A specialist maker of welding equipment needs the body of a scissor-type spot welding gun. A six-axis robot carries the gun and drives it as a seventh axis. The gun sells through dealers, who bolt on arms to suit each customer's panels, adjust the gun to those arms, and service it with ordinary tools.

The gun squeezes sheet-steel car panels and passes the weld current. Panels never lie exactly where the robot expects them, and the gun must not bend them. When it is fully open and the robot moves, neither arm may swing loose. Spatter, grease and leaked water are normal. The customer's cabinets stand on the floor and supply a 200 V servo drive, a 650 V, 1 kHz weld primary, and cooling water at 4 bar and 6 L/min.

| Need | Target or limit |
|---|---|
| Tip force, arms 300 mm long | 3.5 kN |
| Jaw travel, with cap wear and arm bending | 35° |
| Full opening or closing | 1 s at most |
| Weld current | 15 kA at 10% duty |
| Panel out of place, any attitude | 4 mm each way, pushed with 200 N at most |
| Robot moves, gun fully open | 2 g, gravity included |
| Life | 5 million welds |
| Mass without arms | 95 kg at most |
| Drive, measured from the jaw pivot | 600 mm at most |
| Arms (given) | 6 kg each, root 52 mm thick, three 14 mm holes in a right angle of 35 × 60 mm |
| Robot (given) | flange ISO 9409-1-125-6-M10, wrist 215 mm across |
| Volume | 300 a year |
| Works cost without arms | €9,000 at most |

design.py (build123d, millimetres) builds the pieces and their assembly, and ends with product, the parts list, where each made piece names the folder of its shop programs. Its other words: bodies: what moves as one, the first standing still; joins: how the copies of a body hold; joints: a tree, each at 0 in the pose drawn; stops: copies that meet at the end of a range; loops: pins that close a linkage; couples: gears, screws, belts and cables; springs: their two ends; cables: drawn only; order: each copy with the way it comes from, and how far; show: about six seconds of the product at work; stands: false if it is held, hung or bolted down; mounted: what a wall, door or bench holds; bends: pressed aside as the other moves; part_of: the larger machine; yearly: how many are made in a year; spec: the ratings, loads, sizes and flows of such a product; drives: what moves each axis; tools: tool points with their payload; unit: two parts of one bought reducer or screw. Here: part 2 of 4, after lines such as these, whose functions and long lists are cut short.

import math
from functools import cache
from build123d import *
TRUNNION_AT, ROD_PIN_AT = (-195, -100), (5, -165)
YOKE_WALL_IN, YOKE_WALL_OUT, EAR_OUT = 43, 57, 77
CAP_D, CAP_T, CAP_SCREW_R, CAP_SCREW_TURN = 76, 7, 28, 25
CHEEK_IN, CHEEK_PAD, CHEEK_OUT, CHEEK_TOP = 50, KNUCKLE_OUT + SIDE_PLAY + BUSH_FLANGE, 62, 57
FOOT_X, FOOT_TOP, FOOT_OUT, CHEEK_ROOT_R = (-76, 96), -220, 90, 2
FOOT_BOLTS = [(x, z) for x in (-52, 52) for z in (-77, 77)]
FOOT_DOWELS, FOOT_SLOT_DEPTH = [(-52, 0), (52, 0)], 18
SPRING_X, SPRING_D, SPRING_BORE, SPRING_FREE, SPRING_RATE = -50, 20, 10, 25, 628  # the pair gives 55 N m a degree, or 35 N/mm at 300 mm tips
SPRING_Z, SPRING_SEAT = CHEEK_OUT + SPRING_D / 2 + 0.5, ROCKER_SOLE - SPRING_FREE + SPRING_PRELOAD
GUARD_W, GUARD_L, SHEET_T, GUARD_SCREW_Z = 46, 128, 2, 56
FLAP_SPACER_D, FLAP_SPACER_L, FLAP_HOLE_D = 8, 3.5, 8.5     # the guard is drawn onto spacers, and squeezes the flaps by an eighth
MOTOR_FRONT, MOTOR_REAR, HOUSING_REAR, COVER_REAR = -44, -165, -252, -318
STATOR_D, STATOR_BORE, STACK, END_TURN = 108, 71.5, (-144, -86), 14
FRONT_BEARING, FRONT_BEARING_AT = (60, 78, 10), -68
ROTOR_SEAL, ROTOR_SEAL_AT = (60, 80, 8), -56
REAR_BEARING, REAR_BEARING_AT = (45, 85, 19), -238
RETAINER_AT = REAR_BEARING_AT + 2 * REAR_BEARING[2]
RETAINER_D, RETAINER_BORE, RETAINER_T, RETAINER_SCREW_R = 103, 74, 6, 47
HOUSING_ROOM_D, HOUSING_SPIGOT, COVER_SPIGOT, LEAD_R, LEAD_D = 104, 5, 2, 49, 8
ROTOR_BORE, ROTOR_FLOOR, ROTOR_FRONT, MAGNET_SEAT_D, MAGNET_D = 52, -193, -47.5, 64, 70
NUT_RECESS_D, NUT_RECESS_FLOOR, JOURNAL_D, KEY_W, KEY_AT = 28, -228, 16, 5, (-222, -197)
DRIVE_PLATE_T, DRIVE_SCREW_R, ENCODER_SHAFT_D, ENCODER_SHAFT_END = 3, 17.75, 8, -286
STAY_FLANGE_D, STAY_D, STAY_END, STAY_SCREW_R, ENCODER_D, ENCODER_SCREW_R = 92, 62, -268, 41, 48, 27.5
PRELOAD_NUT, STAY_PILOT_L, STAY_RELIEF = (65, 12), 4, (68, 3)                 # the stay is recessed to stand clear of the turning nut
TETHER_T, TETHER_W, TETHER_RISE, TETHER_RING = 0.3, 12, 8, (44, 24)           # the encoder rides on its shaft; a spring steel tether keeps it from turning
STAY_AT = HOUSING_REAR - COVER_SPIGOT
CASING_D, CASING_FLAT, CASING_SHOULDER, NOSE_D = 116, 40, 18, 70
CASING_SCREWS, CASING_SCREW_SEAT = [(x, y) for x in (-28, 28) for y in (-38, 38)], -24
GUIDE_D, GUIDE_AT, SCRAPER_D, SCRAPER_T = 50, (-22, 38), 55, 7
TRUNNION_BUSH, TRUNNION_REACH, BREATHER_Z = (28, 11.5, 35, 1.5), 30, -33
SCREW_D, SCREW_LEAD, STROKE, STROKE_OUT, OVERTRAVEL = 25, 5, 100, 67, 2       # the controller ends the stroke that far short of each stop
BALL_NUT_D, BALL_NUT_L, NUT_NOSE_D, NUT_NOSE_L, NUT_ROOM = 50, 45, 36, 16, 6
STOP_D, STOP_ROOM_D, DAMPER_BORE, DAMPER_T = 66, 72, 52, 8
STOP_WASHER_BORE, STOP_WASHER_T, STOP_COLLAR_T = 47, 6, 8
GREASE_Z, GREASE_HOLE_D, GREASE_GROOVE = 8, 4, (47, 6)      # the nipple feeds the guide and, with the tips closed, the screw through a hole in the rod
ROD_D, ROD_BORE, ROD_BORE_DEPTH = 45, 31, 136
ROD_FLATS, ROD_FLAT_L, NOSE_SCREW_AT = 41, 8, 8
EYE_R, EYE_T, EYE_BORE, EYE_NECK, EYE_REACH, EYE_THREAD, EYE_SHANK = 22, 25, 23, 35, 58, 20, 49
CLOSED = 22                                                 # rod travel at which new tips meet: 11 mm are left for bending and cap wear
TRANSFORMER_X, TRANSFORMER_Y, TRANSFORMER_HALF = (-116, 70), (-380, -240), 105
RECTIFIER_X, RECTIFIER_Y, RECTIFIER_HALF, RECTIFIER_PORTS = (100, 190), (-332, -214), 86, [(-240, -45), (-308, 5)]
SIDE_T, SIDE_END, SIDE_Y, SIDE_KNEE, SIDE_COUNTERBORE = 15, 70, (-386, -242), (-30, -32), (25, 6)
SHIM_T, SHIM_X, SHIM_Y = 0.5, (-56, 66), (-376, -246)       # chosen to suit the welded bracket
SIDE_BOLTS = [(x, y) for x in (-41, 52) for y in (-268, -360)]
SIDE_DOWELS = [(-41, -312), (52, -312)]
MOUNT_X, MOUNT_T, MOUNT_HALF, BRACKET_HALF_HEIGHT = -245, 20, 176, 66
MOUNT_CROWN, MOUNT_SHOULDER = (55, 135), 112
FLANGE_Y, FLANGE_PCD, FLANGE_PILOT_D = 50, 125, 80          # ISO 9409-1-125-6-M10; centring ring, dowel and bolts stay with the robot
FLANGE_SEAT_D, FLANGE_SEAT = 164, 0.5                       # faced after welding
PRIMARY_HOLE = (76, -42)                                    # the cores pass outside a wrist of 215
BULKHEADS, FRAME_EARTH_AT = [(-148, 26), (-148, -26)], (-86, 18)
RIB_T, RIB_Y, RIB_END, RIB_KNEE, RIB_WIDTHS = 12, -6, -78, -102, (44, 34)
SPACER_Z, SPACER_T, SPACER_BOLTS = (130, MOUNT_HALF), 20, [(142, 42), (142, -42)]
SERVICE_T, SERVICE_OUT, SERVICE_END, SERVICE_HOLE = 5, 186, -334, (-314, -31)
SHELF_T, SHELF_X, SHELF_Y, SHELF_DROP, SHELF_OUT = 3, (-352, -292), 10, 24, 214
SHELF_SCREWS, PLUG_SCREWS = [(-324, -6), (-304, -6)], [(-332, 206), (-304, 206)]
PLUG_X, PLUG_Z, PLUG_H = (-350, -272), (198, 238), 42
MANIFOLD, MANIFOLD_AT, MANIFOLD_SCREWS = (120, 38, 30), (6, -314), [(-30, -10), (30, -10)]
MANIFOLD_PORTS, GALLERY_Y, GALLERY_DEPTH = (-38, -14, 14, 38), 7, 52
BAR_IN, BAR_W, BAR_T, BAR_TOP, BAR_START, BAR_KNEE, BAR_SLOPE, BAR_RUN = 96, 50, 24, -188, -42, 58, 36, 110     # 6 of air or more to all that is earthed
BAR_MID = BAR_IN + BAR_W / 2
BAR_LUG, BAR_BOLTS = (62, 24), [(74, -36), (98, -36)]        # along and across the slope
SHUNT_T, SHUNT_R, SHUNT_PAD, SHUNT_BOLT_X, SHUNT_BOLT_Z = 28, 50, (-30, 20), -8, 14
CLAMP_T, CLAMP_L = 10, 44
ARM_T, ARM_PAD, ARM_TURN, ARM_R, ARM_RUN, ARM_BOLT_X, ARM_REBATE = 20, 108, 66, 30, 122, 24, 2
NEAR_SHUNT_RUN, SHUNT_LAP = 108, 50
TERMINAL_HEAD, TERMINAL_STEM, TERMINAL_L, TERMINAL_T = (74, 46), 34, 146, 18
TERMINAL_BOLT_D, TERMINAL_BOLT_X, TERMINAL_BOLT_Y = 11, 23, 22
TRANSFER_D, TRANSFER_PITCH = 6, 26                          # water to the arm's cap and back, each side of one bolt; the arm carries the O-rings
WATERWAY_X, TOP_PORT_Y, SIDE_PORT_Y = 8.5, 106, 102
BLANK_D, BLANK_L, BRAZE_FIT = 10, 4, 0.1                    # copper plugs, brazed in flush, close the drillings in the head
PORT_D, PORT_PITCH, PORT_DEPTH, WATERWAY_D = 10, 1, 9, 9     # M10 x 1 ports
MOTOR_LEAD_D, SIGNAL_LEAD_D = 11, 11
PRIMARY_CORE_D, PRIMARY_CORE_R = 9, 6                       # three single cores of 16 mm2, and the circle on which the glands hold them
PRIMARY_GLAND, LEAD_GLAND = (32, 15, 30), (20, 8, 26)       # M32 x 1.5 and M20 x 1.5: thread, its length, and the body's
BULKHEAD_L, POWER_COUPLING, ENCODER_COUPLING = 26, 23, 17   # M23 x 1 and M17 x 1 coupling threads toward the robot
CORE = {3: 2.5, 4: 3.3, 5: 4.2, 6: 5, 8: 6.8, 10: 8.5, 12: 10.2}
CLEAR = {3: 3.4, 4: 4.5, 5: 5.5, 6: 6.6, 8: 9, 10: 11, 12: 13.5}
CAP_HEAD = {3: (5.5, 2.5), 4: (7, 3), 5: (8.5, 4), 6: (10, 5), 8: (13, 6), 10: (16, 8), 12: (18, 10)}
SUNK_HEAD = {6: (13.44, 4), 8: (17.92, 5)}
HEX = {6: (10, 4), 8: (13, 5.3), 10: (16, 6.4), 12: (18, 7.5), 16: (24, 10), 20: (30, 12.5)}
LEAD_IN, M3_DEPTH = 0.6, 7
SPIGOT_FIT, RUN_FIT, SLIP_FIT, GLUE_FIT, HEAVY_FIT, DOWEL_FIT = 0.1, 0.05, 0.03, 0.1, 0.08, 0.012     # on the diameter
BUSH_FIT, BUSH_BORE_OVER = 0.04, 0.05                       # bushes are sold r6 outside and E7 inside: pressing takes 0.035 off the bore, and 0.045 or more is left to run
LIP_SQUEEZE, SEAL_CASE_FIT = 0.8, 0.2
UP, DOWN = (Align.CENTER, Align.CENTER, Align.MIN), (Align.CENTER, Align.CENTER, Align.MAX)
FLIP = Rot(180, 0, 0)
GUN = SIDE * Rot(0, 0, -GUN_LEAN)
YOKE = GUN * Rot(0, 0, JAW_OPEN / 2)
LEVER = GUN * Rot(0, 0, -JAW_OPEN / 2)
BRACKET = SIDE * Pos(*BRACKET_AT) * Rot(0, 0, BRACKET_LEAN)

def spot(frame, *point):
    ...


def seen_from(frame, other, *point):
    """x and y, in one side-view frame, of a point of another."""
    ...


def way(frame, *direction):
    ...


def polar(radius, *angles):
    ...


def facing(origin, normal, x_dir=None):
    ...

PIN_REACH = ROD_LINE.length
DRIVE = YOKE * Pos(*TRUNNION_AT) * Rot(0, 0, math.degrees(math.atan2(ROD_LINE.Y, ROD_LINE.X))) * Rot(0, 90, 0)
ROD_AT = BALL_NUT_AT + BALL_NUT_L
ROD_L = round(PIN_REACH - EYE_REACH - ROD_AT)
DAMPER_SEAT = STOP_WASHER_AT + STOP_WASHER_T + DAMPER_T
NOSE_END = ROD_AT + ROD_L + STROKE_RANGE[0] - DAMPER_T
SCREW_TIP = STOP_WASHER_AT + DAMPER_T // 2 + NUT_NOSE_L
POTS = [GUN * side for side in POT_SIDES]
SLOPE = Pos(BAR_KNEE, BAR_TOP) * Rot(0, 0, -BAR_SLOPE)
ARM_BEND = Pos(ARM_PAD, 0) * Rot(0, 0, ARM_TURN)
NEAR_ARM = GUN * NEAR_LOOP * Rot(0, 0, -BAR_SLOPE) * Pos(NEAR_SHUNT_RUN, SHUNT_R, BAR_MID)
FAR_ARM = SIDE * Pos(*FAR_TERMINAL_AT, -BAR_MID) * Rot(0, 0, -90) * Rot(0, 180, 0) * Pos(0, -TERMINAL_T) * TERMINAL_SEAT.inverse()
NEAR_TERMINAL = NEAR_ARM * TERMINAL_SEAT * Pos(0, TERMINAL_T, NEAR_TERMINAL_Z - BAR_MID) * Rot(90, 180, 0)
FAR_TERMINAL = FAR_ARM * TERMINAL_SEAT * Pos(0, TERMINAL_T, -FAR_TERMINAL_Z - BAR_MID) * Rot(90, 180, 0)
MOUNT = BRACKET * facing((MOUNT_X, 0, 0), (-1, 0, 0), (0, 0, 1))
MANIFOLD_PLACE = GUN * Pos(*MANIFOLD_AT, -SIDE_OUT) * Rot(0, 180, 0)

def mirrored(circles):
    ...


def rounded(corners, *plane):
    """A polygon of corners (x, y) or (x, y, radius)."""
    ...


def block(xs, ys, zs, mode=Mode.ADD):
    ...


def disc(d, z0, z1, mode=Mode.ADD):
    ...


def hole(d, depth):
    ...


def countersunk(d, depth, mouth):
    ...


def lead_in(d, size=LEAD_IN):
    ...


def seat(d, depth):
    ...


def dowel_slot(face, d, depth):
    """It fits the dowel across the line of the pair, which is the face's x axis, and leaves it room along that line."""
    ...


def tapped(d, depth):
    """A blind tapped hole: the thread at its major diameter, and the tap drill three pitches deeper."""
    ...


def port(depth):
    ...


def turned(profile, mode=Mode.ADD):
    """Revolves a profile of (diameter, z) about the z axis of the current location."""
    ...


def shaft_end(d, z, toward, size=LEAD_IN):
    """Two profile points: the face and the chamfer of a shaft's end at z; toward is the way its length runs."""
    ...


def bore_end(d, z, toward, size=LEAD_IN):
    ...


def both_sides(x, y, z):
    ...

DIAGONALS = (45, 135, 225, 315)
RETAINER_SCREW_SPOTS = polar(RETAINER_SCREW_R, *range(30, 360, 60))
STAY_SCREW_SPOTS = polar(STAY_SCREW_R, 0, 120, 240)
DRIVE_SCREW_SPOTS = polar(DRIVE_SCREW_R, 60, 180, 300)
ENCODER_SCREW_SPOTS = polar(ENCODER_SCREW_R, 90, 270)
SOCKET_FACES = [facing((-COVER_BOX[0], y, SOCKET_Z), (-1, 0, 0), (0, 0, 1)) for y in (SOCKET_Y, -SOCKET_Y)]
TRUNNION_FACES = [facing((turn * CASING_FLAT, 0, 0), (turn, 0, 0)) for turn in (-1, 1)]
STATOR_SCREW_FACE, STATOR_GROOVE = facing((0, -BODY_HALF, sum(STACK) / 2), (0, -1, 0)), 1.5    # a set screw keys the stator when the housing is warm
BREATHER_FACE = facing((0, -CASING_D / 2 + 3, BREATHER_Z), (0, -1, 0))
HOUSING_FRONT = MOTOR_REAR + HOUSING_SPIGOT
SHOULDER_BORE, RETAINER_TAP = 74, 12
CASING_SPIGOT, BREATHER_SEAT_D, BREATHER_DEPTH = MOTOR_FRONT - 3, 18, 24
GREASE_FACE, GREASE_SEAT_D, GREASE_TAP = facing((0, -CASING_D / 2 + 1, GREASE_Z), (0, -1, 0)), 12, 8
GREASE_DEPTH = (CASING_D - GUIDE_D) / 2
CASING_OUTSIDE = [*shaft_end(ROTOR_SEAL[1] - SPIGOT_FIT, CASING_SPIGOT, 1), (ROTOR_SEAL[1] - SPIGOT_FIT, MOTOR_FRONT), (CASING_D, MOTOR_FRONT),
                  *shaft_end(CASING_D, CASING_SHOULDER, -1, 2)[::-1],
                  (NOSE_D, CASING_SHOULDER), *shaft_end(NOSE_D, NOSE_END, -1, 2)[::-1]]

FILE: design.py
CASING_BORE = [(STOP_ROOM_D, CASING_SPIGOT), (STOP_ROOM_D, DAMPER_SEAT), (ROD_D + 2, DAMPER_SEAT), (ROD_D + 2, GUIDE_AT[0]), (GUIDE_D, GUIDE_AT[0]),
               *bore_end(GUIDE_D, GUIDE_AT[1], -1)[::-1],
               (SCRAPER_D, GUIDE_AT[1]), *bore_end(SCRAPER_D, NOSE_END, -1)[::-1]]


def make_front_casing():
    with BuildPart() as casing:
        turned(CASING_OUTSIDE + CASING_BORE[::-1])
        for turn in (1, -1):
            block((turn * CASING_FLAT, turn * 70), (-60, 60), (MOTOR_FRONT, NOSE_END), Mode.SUBTRACT)
        with Locations(*TRUNNION_FACES):
            seat(TRUNNION_BUSH[0], CASING_FLAT)
        with Locations(*[(x, y, CASING_SHOULDER) for x, y in CASING_SCREWS]):
            hole(14, CASING_SHOULDER - CASING_SCREW_SEAT)
            hole(CLEAR[8], CASING_SHOULDER - MOTOR_FRONT)
        with Locations(BREATHER_FACE):
            Cylinder(BREATHER_SEAT_D / 2, 5, align=UP, mode=Mode.SUBTRACT)
            port(BREATHER_DEPTH)
        with Locations(GREASE_FACE):
            Cylinder(GREASE_SEAT_D / 2, 5, align=UP, mode=Mode.SUBTRACT)
            hole(6, GREASE_TAP)
            hole(CORE[6], GREASE_DEPTH)
    return casing.part


SEAT_FIT = 0.01                                             # k5 bearing seats
ROTOR_RELIEF_D, ROTOR_RELIEF, FRONT_RING_AT = 42.6, (REAR_BEARING_AT - 2, REAR_BEARING_AT + 1), FRONT_BEARING_AT + 0.5
ROTOR_OUTSIDE = [*shaft_end(REAR_BEARING[0], HOUSING_REAR, 1, 1), (REAR_BEARING[0], ROTOR_RELIEF[0]), *[(ROTOR_RELIEF_D, z) for z in ROTOR_RELIEF],
                 (REAR_BEARING[0] + SEAT_FIT, ROTOR_RELIEF[1]), (REAR_BEARING[0] + SEAT_FIT, RETAINER_AT), (56, RETAINER_AT), (MAGNET_SEAT_D, RETAINER_AT + 4),
                 (MAGNET_SEAT_D, STACK[0] - 5), (MAGNET_D - 2, STACK[0] - 5), (MAGNET_D - 2, STACK[0]), (MAGNET_SEAT_D, STACK[0]), *shaft_end(MAGNET_SEAT_D, FRONT_RING_AT, -1)[::-1],
                 (FRONT_BEARING[0] + SEAT_FIT, FRONT_RING_AT), *shaft_end(FRONT_BEARING[0] + SEAT_FIT, ROTOR_FRONT, -1)[::-1]]
ROTOR_INSIDE = [*bore_end(NUT_RECESS_D, HOUSING_REAR, 1), (NUT_RECESS_D, NUT_RECESS_FLOOR), (JOURNAL_D, NUT_RECESS_FLOOR), (JOURNAL_D, ROTOR_FLOOR),
                (ROTOR_BORE, ROTOR_FLOOR), *bore_end(ROTOR_BORE, ROTOR_FRONT, -1)[::-1]]
KEYWAY_TO = JOURNAL_D / 2 + 2.3
ROTOR_FLATS, ROTOR_FLATS_AT = 60, (HOUSING_FRONT - 1, STACK[0] - 6)       # a spanner holds the rotor while its nuts are tightened


def make_rotor():
    with BuildPart() as rotor:
        turned(ROTOR_OUTSIDE + ROTOR_INSIDE[::-1])
        block((0, KEYWAY_TO), (-KEY_W / 2, KEY_W / 2), (NUT_RECESS_FLOOR, ROTOR_FLOOR), Mode.SUBTRACT)
        for turn in (1, -1):
            block((-20, 20), (turn * ROTOR_FLATS / 2, turn * 40), ROTOR_FLATS_AT, Mode.SUBTRACT)
        with Locations(*[Pos(x, y, HOUSING_REAR) * FLIP for x, y in DRIVE_SCREW_SPOTS]):
            tapped(3, M3_DEPTH)
    return rotor.part


def make_bearing_retainer():
    with BuildPart() as retainer:
        with BuildSketch():
            Circle(RETAINER_D / 2)
            Circle(RETAINER_BORE / 2, mode=Mode.SUBTRACT)
            with Locations(*RETAINER_SCREW_SPOTS):
                Circle(CLEAR[4] / 2, mode=Mode.SUBTRACT)
            with Locations((-LEAD_R - 5, 0)):
                SlotOverall(20, 10, mode=Mode.SUBTRACT)
        extrude(amount=RETAINER_T)
    return retainer.part


DRIVE_PLATE_AT = HOUSING_REAR - DRIVE_PLATE_T
DRIVE_PLATE = [(0, ENCODER_SHAFT_END), *shaft_end(ENCODER_SHAFT_D - 0.02, ENCODER_SHAFT_END, 1), (ENCODER_SHAFT_D - 0.02, STAY_END + 1), (14, STAY_END + 1),
               (14, DRIVE_PLATE_AT), (44, DRIVE_PLATE_AT),
               (44, HOUSING_REAR), (NUT_RECESS_D - RUN_FIT, HOUSING_REAR), *shaft_end(NUT_RECESS_D - RUN_FIT, HOUSING_REAR + 2.5, -1)[::-1], (0, HOUSING_REAR + 2.5)]
ENCODER_FLAT, ENCODER_FLAT_END = 3.3, STAY_END - 1


def make_drive_plate():
    with BuildPart() as plate:
        turned(DRIVE_PLATE)
        block((ENCODER_FLAT, 8), (-8, 8), (ENCODER_SHAFT_END, ENCODER_FLAT_END), Mode.SUBTRACT)
        with Locations(*[(x, y, HOUSING_REAR) for x, y in DRIVE_SCREW_SPOTS]):
            hole(CLEAR[3], DRIVE_PLATE_T)
    return plate.part


STAY_FLANGE_AT, STAY_FACE = STAY_AT - 4, STAY_AT + STAY_PILOT_L
STAY_OUTSIDE = [(STAY_D, STAY_END), (STAY_D, STAY_FLANGE_AT), (STAY_FLANGE_D, STAY_FLANGE_AT), (STAY_FLANGE_D, STAY_AT), (SHOULDER_BORE - SPIGOT_FIT, STAY_AT),
                *shaft_end(SHOULDER_BORE - SPIGOT_FIT, STAY_FACE, -1)[::-1]]
STAY_BORE = [*bore_end(ENCODER_D, STAY_END, 1), (ENCODER_D, STAY_FACE - STAY_RELIEF[1]), (STAY_RELIEF[0], STAY_FACE - STAY_RELIEF[1]), (STAY_RELIEF[0], STAY_FACE)]


def make_encoder_stay():
    with BuildPart() as stay:
        turned(STAY_OUTSIDE + STAY_BORE[::-1])
        with Locations(*[(x, y, STAY_AT) for x, y in STAY_SCREW_SPOTS]):
            hole(CLEAR[4], 4)
        with Locations(*[Pos(x, y, STAY_END) * FLIP for x, y in ENCODER_SCREW_SPOTS]):
            tapped(3, M3_DEPTH)
    return stay.part


EYE_TAP, NOSE_TAP = 32, NUT_NOSE_L + 2
ROD_OUTSIDE = [*shaft_end(ROD_D - RUN_FIT, 0, 1), *shaft_end(ROD_D - RUN_FIT, ROD_L, -1, 1)[::-1]]
ROD_REAR_BORE = [(NUT_NOSE_D, 0), (NUT_NOSE_D, NOSE_TAP), (NUT_NOSE_D - 1.5, NOSE_TAP), (NUT_NOSE_D - 1.5, NOSE_TAP + 5), (ROD_BORE, NOSE_TAP + 5),
                 (ROD_BORE, ROD_BORE_DEPTH), (0, ROD_BORE_DEPTH)]
ROD_FRONT_BORE = [(0, ROD_L - EYE_TAP - 5), (EYE_THREAD - 1.5, ROD_L - EYE_TAP - 5), (EYE_THREAD - 1.5, ROD_L - EYE_TAP), (EYE_THREAD, ROD_L - EYE_TAP),
                  (EYE_THREAD, ROD_L)]
NOSE_SCREW_FACES = [facing((x, y, NOSE_SCREW_AT), (x, y, 0)) for x, y in polar((ROD_D - RUN_FIT) / 2, 0, 90)]
ROD_GREASE_FACE = facing((0, -ROD_D / 2, GREASE_Z - CLOSED - ROD_AT), (0, -1, 0))


def make_rod():
    with BuildPart() as rod:
        turned(ROD_OUTSIDE + ROD_FRONT_BORE[::-1] + ROD_REAR_BORE[::-1])
        for turn in (1, -1):
            block((turn * ROD_FLATS / 2, turn * ROD_D), (-ROD_D, ROD_D), (ROD_L - ROD_FLAT_L, ROD_L), Mode.SUBTRACT)
        with Locations(*NOSE_SCREW_FACES):
            hole(4, ROD_D / 4)
        with Locations(ROD_GREASE_FACE):
            countersunk(GREASE_HOLE_D, ROD_D / 4, GREASE_HOLE_D + 2)
    return rod.part


EYE_NECK_W = 28
EYE_END = -EYE_NECK - EYE_SHANK
EYE_STUD = [*shaft_end(EYE_THREAD, EYE_END, 1, 1), (EYE_THREAD, -EYE_NECK - 3), (17.6, -EYE_NECK - 3), (17.6, -EYE_NECK)]


def eye_blank(end):
    with BuildSketch(mode=Mode.PRIVATE) as blank:
        Circle(EYE_R)
        Rectangle(-end, EYE_NECK_W, align=(Align.MAX, Align.CENTER))
        fillet([v for v in blank.vertices() if end < v.X < -1], 16)
    return blank.sketch


def make_rod_eye():
    with BuildPart() as eye:
        extrude(eye_blank(-EYE_NECK), EYE_T / 2, both=True)
        with Locations(*both_sides(0, 0, EYE_T / 2)):
            hole(EYE_BORE, EYE_T / 2)
        with Locations((0, 0, EYE_T / 2)):
            lead_in(EYE_BORE)
        revolve(rounded([(EYE_END, 0), *[(z, d / 2) for d, z in EYE_STUD], (-EYE_NECK, 0)]), Axis.X)
    return eye.part


def washer(outside, bore, thickness):
    with BuildPart() as ring:
        disc(outside, 0, thickness)
        disc(bore, 0, thickness, Mode.SUBTRACT)
    return ring.part


def make_stop_washer():
    return washer(STOP_D, STOP_WASHER_BORE, STOP_WASHER_T)


def make_stop_collar():
    return washer(STOP_D, EYE_THREAD + 0.5, STOP_COLLAR_T)


def make_damper():
    return washer(STOP_D, DAMPER_BORE, DAMPER_T)


# ---------------------------------------------------------------- robot bracket
def side_outline():
    tail = [seen_from(GUN, BRACKET, x, y) for x, y in ((SIDE_KNEE[0] + 30, BRACKET_HALF_HEIGHT - 6), (MOUNT_X, BRACKET_HALF_HEIGHT - 6),
                                                       (MOUNT_X, 6 - BRACKET_HALF_HEIGHT), (SIDE_KNEE[1] - 45, 6 - BRACKET_HALF_HEIGHT))]
    return rounded([(SIDE_KNEE[0], SIDE_Y[0], 10), (SIDE_END, SIDE_Y[0], 5), (SIDE_END, SIDE_Y[1], 5), (tail[0][0], SIDE_Y[1], 20), tail[1], tail[2],
                    (*tail[3], 20)])


def side_dowel_faces(outer):
    """The round dowel hole and the slot, on the face that looks outward."""
    return [facing((x, y, outer * SIDE_T / 2), (0, 0, outer), (1, 0, 0)) for x, y in SIDE_DOWELS]


def side_plate(outer):
    """outer: 1 if the face that looks outward is the upper one, -1 if the lower."""
    with BuildPart() as plate:
        extrude(side_outline(), SIDE_T / 2, both=True)
        with Locations(*[facing((x, y, outer * SIDE_T / 2), (0, 0, outer)) for x, y in SIDE_BOLTS]):
            hole(*SIDE_COUNTERBORE)
            hole(CLEAR[12], SIDE_T)
        dowel_face, slot_face = side_dowel_faces(outer)
        with Locations(dowel_face):
            hole(10, SIDE_T)
        dowel_slot(slot_face, 10, SIDE_T)
        chamfer(plate.faces().sort_by(Axis.Z, reverse=outer > 0)[0].inner_wires().sort_by_distance(slot_face.position)[0].edges(), LEAD_IN)
        if outer < 0:
            with Locations(*[(MANIFOLD_AT[0] + x, MANIFOLD_AT[1] + y, SIDE_T / 2) for x, y in MANIFOLD_SCREWS]):
                hole(6, SIDE_T)
    return plate.part


def make_near_side_plate():
    return side_plate(1)


def make_far_side_plate():
    return side_plate(-1)


def make_shim():
    with BuildPart() as shim:
        with BuildSketch():
            add(rounded([(x, y, 3) for x, y in zip(SHIM_X + SHIM_X[::-1], sorted(2 * SHIM_Y))]))
            with Locations(*SIDE_BOLTS, *SIDE_DOWELS):
                Circle(CLEAR[12] / 2, mode=Mode.SUBTRACT)
        extrude(amount=SHIM_T)
    return shim.part


def make_bracket_rib():
    with BuildPart() as rib:
        extrude(rounded([(MOUNT_X, 0), (RIB_END, 0), (RIB_END, 4), (RIB_KNEE, RIB_WIDTHS[1], 5), (MOUNT_X, RIB_WIDTHS[0])]), RIB_T / 2, both=True)
    return rib.part


FLANGE_BOLTS = [(x, FLANGE_Y + y) for x, y in polar(FLANGE_PCD / 2, *range(30, 360, 60))]
FLANGE_DOWEL = (FLANGE_PCD / 2, FLANGE_Y)


def mount_outline():
    half = [(MOUNT_HALF, -BRACKET_HALF_HEIGHT, 2), (MOUNT_HALF, BRACKET_HALF_HEIGHT, 2), (MOUNT_SHOULDER, BRACKET_HALF_HEIGHT, 20), (*MOUNT_CROWN, 30)]
    return rounded(half + mirrored(half))


def make_mounting_plate():
    with BuildPart() as plate:
        extrude(mount_outline(), MOUNT_T)
        with Locations((0, FLANGE_Y, MOUNT_T)):
            hole(FLANGE_SEAT_D, FLANGE_SEAT)
        with Locations((0, FLANGE_Y, MOUNT_T - FLANGE_SEAT)):
            seat(FLANGE_PILOT_D, MOUNT_T)
        for d, spots in ((CLEAR[10], FLANGE_BOLTS), (10, [FLANGE_DOWEL]), (8, [*SPACER_BOLTS, FRAME_EARTH_AT]), (PRIMARY_GLAND[0], [PRIMARY_HOLE]),
                         (LEAD_GLAND[0], BULKHEADS)):
            with Locations(*[(x, y, MOUNT_T) for x, y in spots]):
                hole(d, MOUNT_T)
    return plate.part


def make_bracket_spacer():
    with BuildPart() as spacer:
        block(SPACER_Z, (-BRACKET_HALF_HEIGHT, BRACKET_HALF_HEIGHT), (0, SPACER_T))
        with Locations(*[(x, y, SPACER_T) for x, y in SPACER_BOLTS]):
            hole(CLEAR[8], SPACER_T)
    return spacer.part


def bent_angle(start, corner, rise, ys, t):
    """Sheet that lies on z = 0 from x = start and is folded up at x = corner, at an inner radius of its thickness."""
    inner = corner + math.copysign(t, start - corner)
    extrude(rounded([(start, 0), (corner, 0, 2 * t), (corner, rise), (inner, rise), (inner, t, t), (start, t)], Plane.XZ.offset(-ys[1])), ys[1] - ys[0],
            dir=(0, -1, 0))


SERVICE_FACE = MOUNT_X - MOUNT_T - SPACER_T


def on_service_leg(spots):
    return [facing((SERVICE_OUT, y, SERVICE_FACE - x), (1, 0, 0)) for x, y in spots]


def make_service_bracket():
    with BuildPart() as bracket:
        bent_angle(SPACER_Z[0], SERVICE_OUT, SERVICE_FACE - SERVICE_END, (-BRACKET_HALF_HEIGHT, BRACKET_HALF_HEIGHT), SERVICE_T)
        with Locations(*[(x, y, SERVICE_T) for x, y in SPACER_BOLTS]):
            hole(CLEAR[8], SERVICE_T)
        for d, spots in ((PRIMARY_GLAND[0], [SERVICE_HOLE]), (5, SHELF_SCREWS)):
            with Locations(*on_service_leg(spots)):
                hole(d, SERVICE_T)
    return bracket.part


SHELF_TOP = SHELF_Y + SHELF_T


def make_plug_shelf():
    with BuildPart() as shelf:
        bent_angle(SHELF_OUT, SERVICE_OUT, SHELF_DROP + SHELF_T, (-SHELF_X[1], -SHELF_X[0]), SHELF_T)
        with Locations(*[(z, -x, SHELF_T) for x, z in PLUG_SCREWS]):
            hole(CLEAR[4], SHELF_T)
        with Locations(*[facing((SERVICE_OUT, -x, SHELF_TOP - y), (-1, 0, 0)) for x, y in SHELF_SCREWS]):
            hole(CLEAR[5], SHELF_T)
    return shelf.part


GALLERY_Z, BRANCH_DEPTH = 12, 17
MANIFOLD_ENDS = [facing((turn * MANIFOLD[0] / 2, GALLERY_Y, GALLERY_Z), (turn, 0, 0)) for turn in (1, -1)]
MANIFOLD_BRANCHES = [Pos(x, GALLERY_Y, MANIFOLD[2]) for x in MANIFOLD_PORTS]


def make_manifold():
    with BuildPart() as manifold:
        Box(*MANIFOLD, align=UP)
        with Locations(*MANIFOLD_ENDS):
            port(GALLERY_DEPTH)
        with Locations(*MANIFOLD_BRANCHES):
            port(BRANCH_DEPTH)
        with Locations(*[(x, y, MANIFOLD[2]) for x, y in MANIFOLD_SCREWS]):
            hole(CLEAR[6], MANIFOLD[2])
    return manifold.part


# ---------------------------------------------------------------- welding circuit
def on_slope(along, across):
    return tuple(spot(SLOPE, along, across))[:2]


BAR_MITRE = BAR_T * math.tan(math.radians(BAR_SLOPE / 2))
BAR_PORTS = [facing((BAR_START, BAR_TOP - BAR_T / 2, 0), (-1, 0, 0)), SLOPE * facing((BAR_RUN, -BAR_T / 2, 0), (1, 0, 0))]
BAR_WATERWAYS = [BAR_KNEE - BAR_START - 2, BAR_RUN - 2]
SHUNT_BOLT_PLACES = [facing((SHUNT_BOLT_X, BAR_TOP - BAR_T, z), (0, -1, 0)) for z in (-SHUNT_BOLT_Z, SHUNT_BOLT_Z)]


def make_bus_bar():
    under = -BAR_T - BAR_LUG[1]
    with BuildPart() as bar:
        extrude(rounded([(BAR_START, BAR_TOP), (BAR_START, BAR_TOP - BAR_T), (BAR_KNEE - BAR_MITRE, BAR_TOP - BAR_T, 12), (*on_slope(BAR_LUG[0], -BAR_T), 8.5),
                         (*on_slope(BAR_LUG[0], under), 6), (*on_slope(BAR_RUN, under), 6), on_slope(BAR_RUN, 0), (BAR_KNEE, BAR_TOP, 30)]), BAR_W / 2, both=True)
        for place, depth in zip(BAR_PORTS, BAR_WATERWAYS):
            with Locations(place):
                port(depth)
        with Locations(*SHUNT_BOLT_PLACES):
            hole(CLEAR[8], BAR_T)
        with Locations(*[(*on_slope(*bolt), BAR_W / 2) for bolt in BAR_BOLTS]):
            hole(CLEAR[8], BAR_W)
    return bar.part


def make_shunt_clamp():
    with BuildPart() as clamp:
        with BuildSketch():
            RectangleRounded(CLAMP_L, BAR_W, 2)
            with Locations((0, -SHUNT_BOLT_Z), (0, SHUNT_BOLT_Z)):
                Circle(4, mode=Mode.SUBTRACT)
        extrude(amount=CLAMP_T)
    return clamp.part


ARM_STEP = ARM_RUN - (TERMINAL_STEM + TERMINAL_HEAD[0]) / 2 - 1
ARM_BOLT_PLACES = [facing((ARM_BOLT_X, ARM_T, z), (0, 1, 0)) for z in (-SHUNT_BOLT_Z, SHUNT_BOLT_Z)]


def make_terminal_arm():
    def up(x, y):
        return tuple(spot(ARM_BEND, x, y))[:2]

    with BuildPart() as arm:
        extrude(rounded([(0, 0), (ARM_PAD, 0, ARM_R + ARM_T / 2), up(ARM_RUN, 0), up(ARM_RUN, ARM_T - ARM_REBATE), up(ARM_STEP, ARM_T - ARM_REBATE),
                         up(ARM_STEP, ARM_T),
                         (ARM_PAD - ARM_T * math.tan(math.radians(ARM_TURN / 2)), ARM_T, ARM_R - ARM_T / 2), (0, ARM_T)]), BAR_W / 2, both=True)
        with Locations(*ARM_BOLT_PLACES):
            hole(CLEAR[8], ARM_T)
    return arm.part


# Two separate waterways run up the stem, the longer one drilled from both ends; a cross drilling takes each to its own transfer hole in the contact face
WATERWAY_Z, WATERWAY_PAST = -TERMINAL_T / 2, 5
WATERWAY_CORNERS = [(turn * WATERWAY_X, TERMINAL_BOLT_Y - turn * TRANSFER_PITCH / 2) for turn in (-1, 1)]
STEM_PORTS = [facing((x, TERMINAL_L, WATERWAY_Z), (0, 1, 0)) for x, _ in WATERWAY_CORNERS]
TRANSFER_HOLES = [Pos(-TERMINAL_BOLT_X, y, 0) for _, y in WATERWAY_CORNERS]
TOP_PORT = Pos(-WATERWAY_X, TOP_PORT_Y, 0)
SIDE_PORT = facing((TERMINAL_STEM / 2, SIDE_PORT_Y, WATERWAY_Z), (1, 0, 0))
TERMINAL_WATERWAYS = [(STEM_PORTS, TERMINAL_L - WATERWAY_CORNERS[0][1] + WATERWAY_PAST), ([TOP_PORT, SIDE_PORT], 10)]
HEAD_DRILLINGS = [*[(facing((-TERMINAL_HEAD[0] / 2, y, WATERWAY_Z), (-1, 0, 0)), TERMINAL_HEAD[0] / 2 + x) for x, y in WATERWAY_CORNERS],
                  (facing((WATERWAY_X, 0, WATERWAY_Z), (0, -1, 0)), TERMINAL_HEAD[1])]
WATERWAY_PLUG = [(0, -BLANK_L), *shaft_end(BLANK_D - BRAZE_FIT, -BLANK_L, 1, 0.3), (BLANK_D - BRAZE_FIT, 0), (0, 0)]


def make_waterway_plug():
    with BuildPart() as plug:
        turned(WATERWAY_PLUG)
    return plug.part


def make_terminal():
    head, stem = TERMINAL_HEAD[0] / 2, TERMINAL_STEM / 2
    half = [(head, 0, 2), (head, TERMINAL_HEAD[1], 2), (stem, TERMINAL_HEAD[1], 8.5), (stem, TERMINAL_L, 1)]
    with BuildPart() as terminal:
        extrude(rounded(half + mirrored(half)), -TERMINAL_T)
        with Locations((-TERMINAL_BOLT_X, TERMINAL_BOLT_Y), (TERMINAL_BOLT_X, TERMINAL_BOLT_Y)):
            hole(TERMINAL_BOLT_D, TERMINAL_T)
        with Locations(*TRANSFER_HOLES):
            hole(TRANSFER_D, -WATERWAY_Z)
        for places, depth in TERMINAL_WATERWAYS:
            with Locations(*places):
                port(depth)
        for place, depth in HEAD_DRILLINGS:
            with Locations(place):
                hole(BLANK_D, BLANK_L)
                hole(WATERWAY_D, depth)
    return terminal.part


# ---------------------------------------------------------------- bought units
def shunt(radius, sweep, run):
    """Laminated copper shunt about its loop's centre: a short leg along +x below, the loop on the left, and a long leg that leaves at -sweep."""
    leg = SHUNT_PAD[1] - SHUNT_PAD[0]

    def band(r0, r1, low, high):
        with BuildSketch(mode=Mode.PRIVATE) as leaves:
            with BuildLine():
                for r in (r0, r1):
                    Line((low, -r), (0, -r))
                    CenterArc((0, 0), r, 270, -180 - sweep)
                    Line(*[spot(Rot(0, 0, -sweep), x, r) for x in (0, high)])
                Line((low, -r0), (low, -r1))
                Line(*[spot(Rot(0, 0, -sweep), high, r) for r in (r0, r1)])
            make_face()
        return leaves.sketch

    with BuildPart() as stack:
        extrude(band(radius - SHUNT_T, radius, leg, run + SHUNT_LAP), BAR_W / 2, both=True)
        for k in range(1, 7):
            for turn in (1, -1):
                r = radius - k * SHUNT_T / 7
                extrude(Pos(0, 0, turn * BAR_W / 2) * band(r - 0.3, r + 0.3, 2, run - 4), 0.6, both=True, mode=Mode.SUBTRACT)
    return stack.part


def shunt_with_holes(stack, fixed_x, radius, sweep, run):
    with BuildPart() as drilled:
        add(stack)
        with Locations(*[facing((fixed_x, -radius, z), (0, -1, 0)) for z in (-SHUNT_BOLT_Z, SHUNT_BOLT_Z)]):
            hole(CLEAR[8], SHUNT_T)
        with Locations(*[Rot(0, 0, -sweep) * facing((run + ARM_BOLT_X, radius, z), (0, 1, 0)) for z in (-SHUNT_BOLT_Z, SHUNT_BOLT_Z)]):
            hole(CLEAR[8], SHUNT_T)
    return drilled.part


def make_near_shunt():
    sizes = SHUNT_R, BAR_SLOPE, NEAR_SHUNT_RUN
    return shunt_with_holes(shunt(*sizes), SHUNT_BOLT_X - SHUNT_PAD[0], *sizes)


FAR_FOOT = GUN * Pos(SHUNT_PAD[1], BAR_TOP, -BAR_MID) * Rot(0, 180, 0)
FAR_PAD = FAR_FOOT.inverse() * FAR_ARM
FAR_SWEEP = -math.degrees(math.atan2(*way(FAR_PAD, 1, 0, 0)[1::-1]))
FAR_R = FAR_PAD.position.dot(Vector(way(FAR_PAD, 0, 1, 0))) / (1 + math.cos(math.radians(FAR_SWEEP)))
FAR_RUN = (FAR_PAD.position - Vector(0, FAR_R)).dot(Vector(way(FAR_PAD, 1, 0, 0)))


def make_far_shunt():
    sizes = FAR_R, FAR_SWEEP, FAR_RUN
    return shunt_with_holes(shunt(*sizes), SHUNT_PAD[1] - SHUNT_BOLT_X, *sizes)


def on_sides(spots):
    return [place for x, y in spots for place in both_sides(x, y, TRANSFORMER_HALF)]


def on_top(spots):
    return [facing((x, TRANSFORMER_Y[1], z), (0, 1, 0)) for x, z in spots]


SIDE_TAPS, FOOT_TAPS, DOWEL_HOLES = on_sides(SIDE_BOLTS), on_top(FOOT_BOLTS), on_sides(SIDE_DOWELS) + on_top(FOOT_DOWELS)
SIDE_TAP_DEPTH, FOOT_TAP_DEPTH, DOWEL_DEPTH = 27, 21, 15
BOX_FACE = TRANSFORMER_X[0] - 22                            # terminal box
PRIMARY_ENTRY, SIGNAL_ENTRY = facing((BOX_FACE - 2, -392, PRIMARY_HOLE[0]), (-0.6, -0.8, 0), (0, 0, 1)), facing((BOX_FACE - 8, -290, -20), (-1, 0, 0))
CASE_EARTH = facing((BOX_FACE, -356, -50), (-1, 0, 0), (0, -1, 0))


def make_transformer():
    top, left = TRANSFORMER_Y[1], TRANSFORMER_X[0]
    with BuildPart() as case:
        block(TRANSFORMER_X, TRANSFORMER_Y, (-TRANSFORMER_HALF, TRANSFORMER_HALF))
        fillet(case.edges().filter_by(Axis.Y), 4)
        block((left + 3, left + 6), (top, top - 2), (-TRANSFORMER_HALF, TRANSFORMER_HALF), Mode.SUBTRACT)
        for zs in ((-50, 0), (2, 88)):                      # rating and warning plates
            block((left + 8, FOOT_X[0] - 2), (top, top + 1), zs)
        with Locations(facing((left + 12, top + 1, 52), (0, 1, 0))):                   # screw of the warning plate
            Cylinder(3.5, 2, align=UP)
            Box(1, 8, 4, mode=Mode.SUBTRACT)
        block((left, BOX_FACE), (-376, -268), (-60, 92))
        for place, d, length in ((PRIMARY_ENTRY, PRIMARY_GLAND[0] - 2, 36), (SIGNAL_ENTRY, 16, 8)):      # its own cable glands
            with Locations(place):
                Cylinder(d / 2, length, align=DOWN)
        for places, d, depth in ((SIDE_TAPS, 12, SIDE_TAP_DEPTH), (FOOT_TAPS, 12, FOOT_TAP_DEPTH), (DOWEL_HOLES, 10 - SLIP_FIT, DOWEL_DEPTH), ([CASE_EARTH], 8, 18)):
            with Locations(*places):
                hole(d, depth)
    return case.part


RECTIFIER_TAPS = [place for bolt in BAR_BOLTS for place in both_sides(*on_slope(*bolt), BAR_IN)]
RECTIFIER_PORT_PLACES = [facing((RECTIFIER_X[1], y, z), (1, 0, 0), (0, 0, turn)) for (y, z), turn in zip(RECTIFIER_PORTS, (1, -1))]

def make_rectifier():
    top, width = RECTIFIER_Y[1], (-RECTIFIER_HALF, RECTIFIER_HALF)
    with BuildPart() as pack:
        block(RECTIFIER_X, RECTIFIER_Y, width)
        chamfer(pack.edges().filter_by(Axis.Z).group_by(Axis.X)[-1], 6)
        block((TRANSFORMER_X[1], RECTIFIER_X[0]), (RECTIFIER_Y[0], TRANSFORMER_Y[1] - 4), width)
        with BuildSketch(Plane(SLOPE)):                     # its two poles
            SlotArc(Edge.make_line(*BAR_BOLTS), BAR_LUG[1])
        extrude(amount=BAR_IN, both=True)
        block((RECTIFIER_X[0] + 30, RECTIFIER_X[1]), (top, top - 12), (-14, -11), Mode.SUBTRACT)
        block((RECTIFIER_X[0] + 27, RECTIFIER_X[0] + 30), (top, top - 4), width, Mode.SUBTRACT)
        with BuildSketch(Plane.XZ.offset(-top)):
            with Locations(*[(x, z) for x in (145, 170) for z in (-42, 14)]):
                RegularPolygon(7.5, 6)
        extrude(amount=-6)
        with Locations(*RECTIFIER_TAPS):
            hole(8, 22)
        with Locations(*RECTIFIER_PORT_PLACES):
            port(30)
        start, end = [spot(place, 0, 0, -24) for place in RECTIFIER_PORT_PLACES]
        with Locations(facing(start, start - end)):
            hole(WATERWAY_D - 1, (start - end).length)
    return pack.part


def make_stator():
    with BuildPart() as stator:
        turned([(STATOR_BORE, STACK[0]), (STATOR_D + HEAVY_FIT, STACK[0]), (STATOR_D + HEAVY_FIT, STACK[1]), (STATOR_BORE, STACK[1])])
        block((-3.05, 3.05), (STATOR_GROOVE - STATOR_D / 2, -STATOR_D), STACK, Mode.SUBTRACT)
        for z0, z1 in ((STACK[0], STACK[0] - END_TURN), (STACK[1], STACK[1] + END_TURN)):
            revolve(rounded([(38, z0), (50.5, z0), (50.5, z1, 5), (38, z1, 5)], Plane.XZ), Axis.Z)
    return stator.part


def make_magnet_stack():
    seam = sum(STACK) / 2
    with BuildPart() as stack:
        turned([(MAGNET_SEAT_D + GLUE_FIT, STACK[0]), (MAGNET_D, STACK[0]), *shaft_end(MAGNET_D, seam, -1)[::-1], (MAGNET_D, seam + LEAD_IN), (MAGNET_D, STACK[1]),
                (MAGNET_SEAT_D + GLUE_FIT, STACK[1])])
    return stack.part


def bearing_ring(size, outer):
    bore, outside, width = size
    pitch, section = (bore + outside) / 4, (outside - bore) / 2
    ball, shoulder = 0.3 * section, 0.56 * section
    inner_d, outer_d = (outside - shoulder, outside) if outer else (bore, bore + shoulder)
    with BuildPart() as ring:
        add(washer(outer_d, inner_d, width))
        chamfer([edge for edge in ring.edges().filter_by(GeomType.CIRCLE) if abs(2 * edge.radius - (outside if outer else bore)) < 0.01], LEAD_IN)
        with Locations((0, 0, width / 2)):
            if outer:
                Torus(pitch, ball)
            else:
                Torus(pitch, ball + 0.02, mode=Mode.SUBTRACT)
    return ring.part


def make_rotor_seal():
    bore, outside, width = ROTOR_SEAL
    with BuildPart() as seal:
        turned([(outside + SEAL_CASE_FIT, 0), (outside + SEAL_CASE_FIT, width), (outside - 4, width), (outside - 4, 2), (bore + 6, 2), (bore + 5, width - 1),
                (bore + 2, width - 1), (bore - LIP_SQUEEZE, width - 2.5), (bore + 2, 0)])
    return seal.part


def make_rod_scraper():
    with BuildPart() as scraper:
        turned([(SCRAPER_D + SEAL_CASE_FIT, 0), (SCRAPER_D + SEAL_CASE_FIT, SCRAPER_T), (ROD_D + 4, SCRAPER_T), (ROD_D + 1, SCRAPER_T + 3),
                (ROD_D - LIP_SQUEEZE, SCRAPER_T + 3), (ROD_D + 1.5, 0)])
    return scraper.part


def flanged_bush(bore, outside, length, flange_d, flange):
    """As sold, before pressing. The flange lies on z = 0, the sleeve below it."""
    bore, outside = bore + BUSH_BORE_OVER, outside + BUSH_FIT
    with BuildPart() as bush:
        turned([(bore, flange), (flange_d, flange), (flange_d, 0), (outside, 0), *shaft_end(outside, flange - length, 1, 0.5)[::-1],
                (bore, flange - length)])
    return bush.part


def make_rod_guide():
    with BuildPart() as guide:
        disc(GUIDE_D + BUSH_FIT, *GUIDE_AT)
        disc(ROD_D + BUSH_BORE_OVER, *GUIDE_AT, Mode.SUBTRACT)
        with Locations((0, 0, GREASE_Z)):
            Cylinder(GREASE_GROOVE[0] / 2, GREASE_GROOVE[1], mode=Mode.SUBTRACT)
        with Locations(GREASE_FACE):
            hole(CORE[6], CASING_D / 2)
    return guide.part


def make_grease_nipple():
    with BuildPart() as nipple:
        turned([(0, -5.5), (6, -5.5), (6, 3), (4.6, 5), (6.5, 8), (4, 10.5), (0, 10.5)])
        hexagon(7, 0, 3)
        disc(2.5, -5.5, 9, Mode.SUBTRACT)
    return nipple.part


SCREW_STUD = NUT_RECESS_FLOOR - 19


def make_ball_screw():
    with BuildPart() as screw:
        grooves = [point for z in range(ROTOR_FLOOR + 6, SCREW_TIP - 4, SCREW_LEAD) for point in ((SCREW_D, z), (SCREW_D - 3, z + 1.5), (SCREW_D, z + 3))]
        turned([(0, SCREW_STUD), (12, SCREW_STUD), (12, NUT_RECESS_FLOOR + 2), (JOURNAL_D - 0.01, NUT_RECESS_FLOOR + 2), (JOURNAL_D - 0.01, ROTOR_FLOOR),
                (SCREW_D, ROTOR_FLOOR), *grooves, (SCREW_D, SCREW_TIP), (0, SCREW_TIP)])
        block((JOURNAL_D / 2 - 3, 10), (-KEY_W / 2, KEY_W / 2), KEY_AT, Mode.SUBTRACT)
    return screw.part


def make_key():
    with BuildPart() as key:
        block((JOURNAL_D / 2 - 3, JOURNAL_D / 2 + 2), (-KEY_W / 2, KEY_W / 2), KEY_AT)
    return key.part


def make_ball_nut():
    with BuildPart() as nut:
        turned([(SCREW_D + 0.1, 0), (BALL_NUT_D, 0), (BALL_NUT_D, BALL_NUT_L), (NUT_NOSE_D, BALL_NUT_L), (NUT_NOSE_D, BALL_NUT_L + NUT_NOSE_L),
                (SCREW_D + 0.1, BALL_NUT_L + NUT_NOSE_L)])
        with Locations(facing((BALL_NUT_D / 2, 0, BALL_NUT_L - 8), (1, 0, 0))):        # for a hook spanner
            hole(5, 4)
    return nut.part


def slotted_nut(thread, outside, width):
    with BuildPart() as nut:
        turned([(thread, 0), (outside, 0), *shaft_end(outside, width, -1, 1.5)[::-1], (thread, width)])
        with PolarLocations(outside / 2, 4):
            Box(4, outside / 9, 2 * width, mode=Mode.SUBTRACT)
    return nut.part


ENCODER_L, ENCODER_HUB_D, ENCODER_HUB_Z = 32, 16, (-1, 20)  # aft of the stay's end
HUB_COLLAR = (22, TETHER_RISE + 3, TETHER_RISE + 9)
HUB_SCREW_FACE = facing((ENCODER_HUB_D / 2, 0, TETHER_RISE / 2), (1, 0, 0))


def make_encoder():
    with BuildPart() as encoder:
        disc(ENCODER_D, TETHER_RISE, TETHER_RISE + ENCODER_L)
        disc(ENCODER_HUB_D + 0.1, 0, ENCODER_HUB_Z[1] + 0.1, Mode.SUBTRACT)
        disc(HUB_COLLAR[0] + 0.1, HUB_COLLAR[1] - 0.05, HUB_COLLAR[2] + 0.05, Mode.SUBTRACT)
    return encoder.part


def make_encoder_hub():
    with BuildPart() as hub:
        disc(ENCODER_HUB_D, *ENCODER_HUB_Z)
        disc(*HUB_COLLAR)
        disc(ENCODER_SHAFT_D, *ENCODER_HUB_Z, Mode.SUBTRACT)
        with Locations(HUB_SCREW_FACE):
            hole(3, ENCODER_HUB_D / 2)
    return hub.part


def make_encoder_tether():
    leg, half = TETHER_RING[0] / 2, TETHER_W / 2
    with BuildPart() as tether:
        disc(TETHER_RING[0], TETHER_RISE - TETHER_T, TETHER_RISE)
        for turn in (1, -1):
            block((-half, half), (0, turn * leg), (TETHER_RISE - TETHER_T, TETHER_RISE))
            block((-half, half), (turn * leg, turn * (leg + TETHER_T)), (0, TETHER_RISE))
            block((-half, half), (turn * leg, turn * STAY_D / 2), (0, TETHER_T))
        disc(TETHER_RING[1], 0, TETHER_RISE, Mode.SUBTRACT)
        with Locations(*[(x, y, TETHER_T) for x, y in ENCODER_SCREW_SPOTS]):
            hole(CLEAR[3], TETHER_T)
    return tether.part


SOCKET_FLANGE, SOCKET_THREAD_Z, SOCKET_PITCH, ELBOW_RISE, ELBOW_R, ELBOW_REACH, ELBOW_DROOP = 3, (7, 18), 25.4 / 18, 50, 24, 72, 15


def receptacle(flange, pitch, barrel, _, coupling, *__):
    with BuildPart() as socket:
        with BuildSketch():
            RectangleRounded(flange, flange, 3)
            with GridLocations(pitch, pitch, 2, 2):
                Circle(CLEAR[3] / 2, mode=Mode.SUBTRACT)
        extrude(amount=SOCKET_FLANGE)
        disc(coupling, SOCKET_FLANGE, SOCKET_THREAD_Z[1])
        disc(barrel, -5, 0)
    return socket.part


def elbow_plug(coupling, elbow):
    ring, (mouth, floor), clamp = elbow + 5, SOCKET_THREAD_Z, ELBOW_R + 23
    with BuildPart() as plug:
        rings = [point for z in (14, 21, 28) for point in ((ring, z), (ring - 2, z + 1), (ring, z + 2))]
        turned([(coupling, mouth), (ring, mouth), *rings, (ring, 36), (elbow, 38), (elbow, 43), (elbow + 3, 43), (elbow + 3, 47), (elbow, 47), (elbow, ELBOW_RISE),
                (0, ELBOW_RISE), (0, floor), (coupling, floor)])
        revolve(plug.faces().sort_by(Axis.Z)[-1], Axis((ELBOW_R, 0, ELBOW_RISE), (0, 1, 0)), 90)
        with Locations(facing((0, 0, ELBOW_RISE + ELBOW_R), (1, 0, 0), (0, 1, 0))):
            for d, z0, z1 in ((elbow, ELBOW_R, ELBOW_R + 6), (elbow + 4, ELBOW_R + 6, clamp - 6), (elbow - 5, clamp - 6, clamp + 7)):
                disc(d, z0, z1)
            with Locations((0, 0, clamp + 7)):              # rubber boot
                Cone(11, MOTOR_LEAD_D / 2 + 1.5, ELBOW_REACH - clamp - 7, align=UP)
            block((-7, 7), (-elbow / 2 - 4, elbow / 2 + 4), (clamp - 5, clamp + 5))
            with Locations(*[facing((7, y, clamp), (1, 0, 0)) for y in (-elbow / 2, elbow / 2)]):      # screws of the cable clamp
                Cylinder(3.5, 3, align=UP)
                with Locations((0, 0, 3)):
                    Box(1, 7, 3, mode=Mode.SUBTRACT)
    return plug.part


PLUG_INSERT_AT, PLUG_LOCK_AT, PLUG_ENTRY = (-314, -6, PLUG_Z[1]), (-341, 1, PLUG_Z[1]), PLUG_Z[0]
PLUG_TAPS = [facing((x, SHELF_Y, z), (0, 1, 0)) for x, z in PLUG_SCREWS]


def make_primary_plug():
    with BuildPart() as plug:
        block(PLUG_X, (SHELF_Y - PLUG_H, SHELF_Y), PLUG_Z)
        fillet(plug.edges().filter_by(Axis.Z), 8)
        with Locations((PLUG_X[1] - 15, SHELF_Y - PLUG_H + 2)):
            disc(40, PLUG_Z[0] + 6, PLUG_Z[1] + 10)
            disc(28, PLUG_Z[1] - 6, PLUG_Z[1] + 10, Mode.SUBTRACT)
        with Locations(SERVICE_HOLE):                       # cable entry
            disc(PRIMARY_GLAND[0] - 4, PLUG_ENTRY, PLUG_Z[0] + 20)
        with Locations(*PLUG_TAPS):
            hole(4, 11)
        with Locations(PLUG_LOCK_AT):
            hole(6, 14)
    return plug.part


def make_plug_insert():
    with BuildPart() as insert:
        with BuildSketch():
            SlotOverall(34, 22)
            with GridLocations(9, 0, 3, 1):
                Circle(3, mode=Mode.SUBTRACT)
        extrude(amount=4)
    return insert.part


def hexagon(across, z0, z1, mode=Mode.ADD):
    extrude(Pos(0, 0, z0) * rounded(polar(across / math.sqrt(3), *range(0, 360, 60))), z1 - z0, mode=mode)


PRIMARY_CORES = polar(PRIMARY_CORE_R, 0, 120, 240)


def cable_gland(thread, thread_length, length, bore, spots):
    with BuildPart() as gland:
        disc(thread, -thread_length, 0)
        hexagon(thread + 4, 0, 6)
        disc(thread + 1, 6, length)
        with Locations(*spots):
            disc(bore, -thread_length, length, Mode.SUBTRACT)
    return gland.part


def bulkhead_socket(coupling, pins):
    thread, thread_length, _ = LEAD_GLAND
    with BuildPart() as socket:
        disc(thread, -thread_length, 0)
        hexagon(thread + 5, 0, 5)
        disc(coupling, 5, BULKHEAD_L)
        disc(coupling - 3, BULKHEAD_L - 10, BULKHEAD_L, Mode.SUBTRACT)
        with Locations((0, 0, BULKHEAD_L - 10)), PolarLocations(coupling / 4, pins):
            Cylinder(6 / pins, 7, align=UP)
    return socket.part


def barrel_end(d):
    return Pos(1.5 * d, 0, 2.5 * d)


def ring_lug(d, wire):
    """A cable lug for that screw, its barrel bent up."""
    reach, _, height = barrel_end(d).position
    with BuildPart() as lug:
        disc(2 * d, 0, d / 5)
        block((0, reach), (-wire / 2, wire / 2), (0, d / 5))
        disc(d + 0.3, 0, d / 5, Mode.SUBTRACT)
        with Locations((reach, 0)):
            disc(wire + 1, 0, height)
    return lug.part


NIPPLE_L, ELBOW_HEIGHT, HOSE_ELBOW_L, FITTING_THREAD = 28, 13, 30, 8


def make_hose_nipple():
    with BuildPart() as nipple:
        turned([(0, -FITTING_THREAD), (PORT_D, -FITTING_THREAD), (PORT_D, 0), (9, 5), (9, 12), (10.5, 12), (9, 19), (10.5, 19), (8.5, NIPPLE_L), (0, NIPPLE_L)])
        hexagon(13, 0, 6)
        disc(6.5, -FITTING_THREAD, NIPPLE_L, Mode.SUBTRACT)
    return nipple.part


def make_hose_elbow():
    with BuildPart() as elbow:
        disc(PORT_D, -FITTING_THREAD, 0)
        block((-7, 7), (-7, 7), (0, ELBOW_HEIGHT + 7))
        disc(6.5, -FITTING_THREAD, ELBOW_HEIGHT + 3, Mode.SUBTRACT)
        with Locations(facing((0, 0, ELBOW_HEIGHT), (1, 0, 0))):
            turned([(0, 7), (9, 7), (9, 14), (10.5, 14), (9, 21), (10.5, 21), (8.5, HOSE_ELBOW_L), (0, HOSE_ELBOW_L)])
            disc(6, 0, HOSE_ELBOW_L, Mode.SUBTRACT)
    return elbow.part


def make_port_plug():
    with BuildPart() as plug:
        disc(PORT_D, -FITTING_THREAD, 0)
        hexagon(5, -4, 0, Mode.SUBTRACT)
    return plug.part


def make_water_coupling():
    with BuildPart() as coupling:
        turned([(7, 10), (9, 10), (10, 0), (13, 0), (13, -4), (11, -4), (11, -12), (13, -12), (13, -20), (9, -20), (9, -10), (7, -10)])
        hexagon(12, -9, -4)
        disc(7, -10, 0, Mode.SUBTRACT)
    return coupling.part


def cable_tie(d, apart):
    """Drawn tight round two hoses of that diameter."""
    with BuildPart() as tie:
        with BuildSketch():
            SlotCenterToCenter(apart, d + 1.4)
            SlotCenterToCenter(apart, d - 1, mode=Mode.SUBTRACT)
        extrude(amount=2.4, both=True)
        block((-4, 4), (d / 2, d / 2 + 5), (-3.5, 3.5))
    return tie.part


def make_signal_plug():
    with BuildPart() as plug:
        turned([(0, 0), (12, 0), (15, -6), (15, -24), (0, -24)])
        with Locations(*[Pos(x, y, -24) * FLIP for x, y in polar(3.5, *DIAGONALS)]):
            hole(2.5, 8)
    return plug.part


def make_breather():
    with BuildPart() as breather:
        disc(PORT_D, -FITTING_THREAD, 0)
        hexagon(13, 0, 5)
        turned([(0, 5), (11, 5), (8, 14), (0, 14)])
        disc(5, -FITTING_THREAD, 10, Mode.SUBTRACT)
        with Locations((0, 0, 8)):
            Cylinder(2, 14, rotation=(90, 0, 0), mode=Mode.SUBTRACT)
    return breather.part


@cache
def cap_screw(d, length):
    head, key = CAP_HEAD[d]
    with BuildPart() as screw:
        turned([(0, -length), *shaft_end(d, -length, 1, min(0.12 * d, 0.6)), (d, 0), (head, 0), *shaft_end(head, d, -1, 0.05 * head)[::-1], (0, d)])
        hexagon(key, 0.45 * d, d, Mode.SUBTRACT)
    return screw.part


def hex_bolt(d, length):
    with BuildPart() as bolt:
        disc(d, -length, 0)
        hexagon(HEX[d][0], 0, HEX[d][1])
    return bolt.part


def sunk_screw(d, length):
    head, key = SUNK_HEAD[d]
    with BuildPart() as screw:
        turned([(0, -length), (d, -length), (d, (d - head) / 2), (head, 0), (0, 0)])
        hexagon(key, -0.43 * d, 0, Mode.SUBTRACT)
    return screw.part


def set_screw(d, length):
    with BuildPart() as screw:
        turned([(0, -length), *shaft_end(d, -length, 1, min(0.12 * d, LEAD_IN)), (d, 0), (0, 0)])
        hexagon(d / 2, -0.6 * d, 0, Mode.SUBTRACT)
    return screw.part


def hex_nut(d, height):
    with BuildPart() as nut:
        hexagon(HEX[d][0], 0, height)
        disc(d, 0, height, Mode.SUBTRACT)
    return nut.part


def lock_nut():
    """M12, with a nylon insert."""
    with BuildPart() as nut:
        add(hex_nut(12, 10.8))
        turned([(12, 10.8), (16.9, 10.8), (14.4, 14.4), (12, 14.4)])
    return nut.part


def dowel(d, length, puller=0):
    with BuildPart() as pin:
        turned([(0, 0), *shaft_end(d, 0, 1, d / 10), *shaft_end(d, length, -1, d / 10)[::-1], (0, length)])
        if puller:
            with Locations((0, 0, length)):
                hole(CORE[puller], 14)
    return pin.part


# ---------------------------------------------------------------- places
def lifted(places, z):
    return [place * Pos(0, 0, z) for place in places]


def within(frame, places):
    return [frame * place for place in places]


def on_axis(spots, z, turn=Location()):
    return [DRIVE * Pos(x, y, z) * turn for x, y in spots]


def inside_mount(spots):
    return [MOUNT * Pos(x, y) * FLIP for x, y in spots]


def grid(face, pitch_x, pitch_y, z):
    return [face * Pos(x * pitch_x / 2, y * pitch_y / 2, z) for x in (-1, 1) for y in (-1, 1)]


BARS = [GUN * Pos(0, 0, z) for z in (BAR_MID, -BAR_MID)]
ARMS, TERMINALS = [NEAR_ARM, FAR_ARM], [NEAR_TERMINAL, FAR_TERMINAL]
GUARD_DECK = GUN * facing((0, CHEEK_TOP, 0), (0, 1, 0), (1, 0, 0))
GUARD_SEATS = [GUARD_DECK * Pos(0, y, 2 * SHEET_T + FLAP_SPACER_L) for y in (-GUARD_SCREW_Z, GUARD_SCREW_Z)]
TRUNNIONS = [YOKE * Pos(*TRUNNION_AT) * Rot(0, 0, CAP_SCREW_TURN) * place for place in both_sides(0, 0, EAR_OUT)]
ROD_PIN_PLACE = LEVER * Pos(*ROD_PIN_AT) * Rot(0, 0, 90)
EYE = DRIVE * Pos(0, 0, PIN_REACH) * Rot(0, -90, 0)
SOCKETS = within(DRIVE, SOCKET_FACES)
ELBOWS = [socket * Rot(0, 0, -ELBOW_DROOP) for socket in SOCKETS]
SHELF = BRACKET * facing((0, SHELF_TOP, 0), (0, -1, 0), (0, 0, 1))
NIPPLES = [*within(MANIFOLD_PLACE, MANIFOLD_ENDS + MANIFOLD_BRANCHES), *[bar * place for bar in BARS for place in BAR_PORTS], NEAR_TERMINAL * SIDE_PORT,
           FAR_TERMINAL * TOP_PORT, FAR_TERMINAL * STEM_PORTS[1]]
HOSE_ELBOWS = [NEAR_TERMINAL * TOP_PORT * Rot(0, 0, 90), *within(GUN, RECTIFIER_PORT_PLACES)]
PORT_PLUGS = [*within(NEAR_TERMINAL, STEM_PORTS), *within(FAR_TERMINAL, [STEM_PORTS[0], SIDE_PORT])]
WATERWAY_PLUGS = [terminal * place for terminal in TERMINALS for place, _ in HEAD_DRILLINGS]
SPRING_PLACES = [pot * facing((SPRING_X, SPRING_SEAT, SPRING_Z), (0, 1, 0), (1, 0, 0)) for pot in POTS]
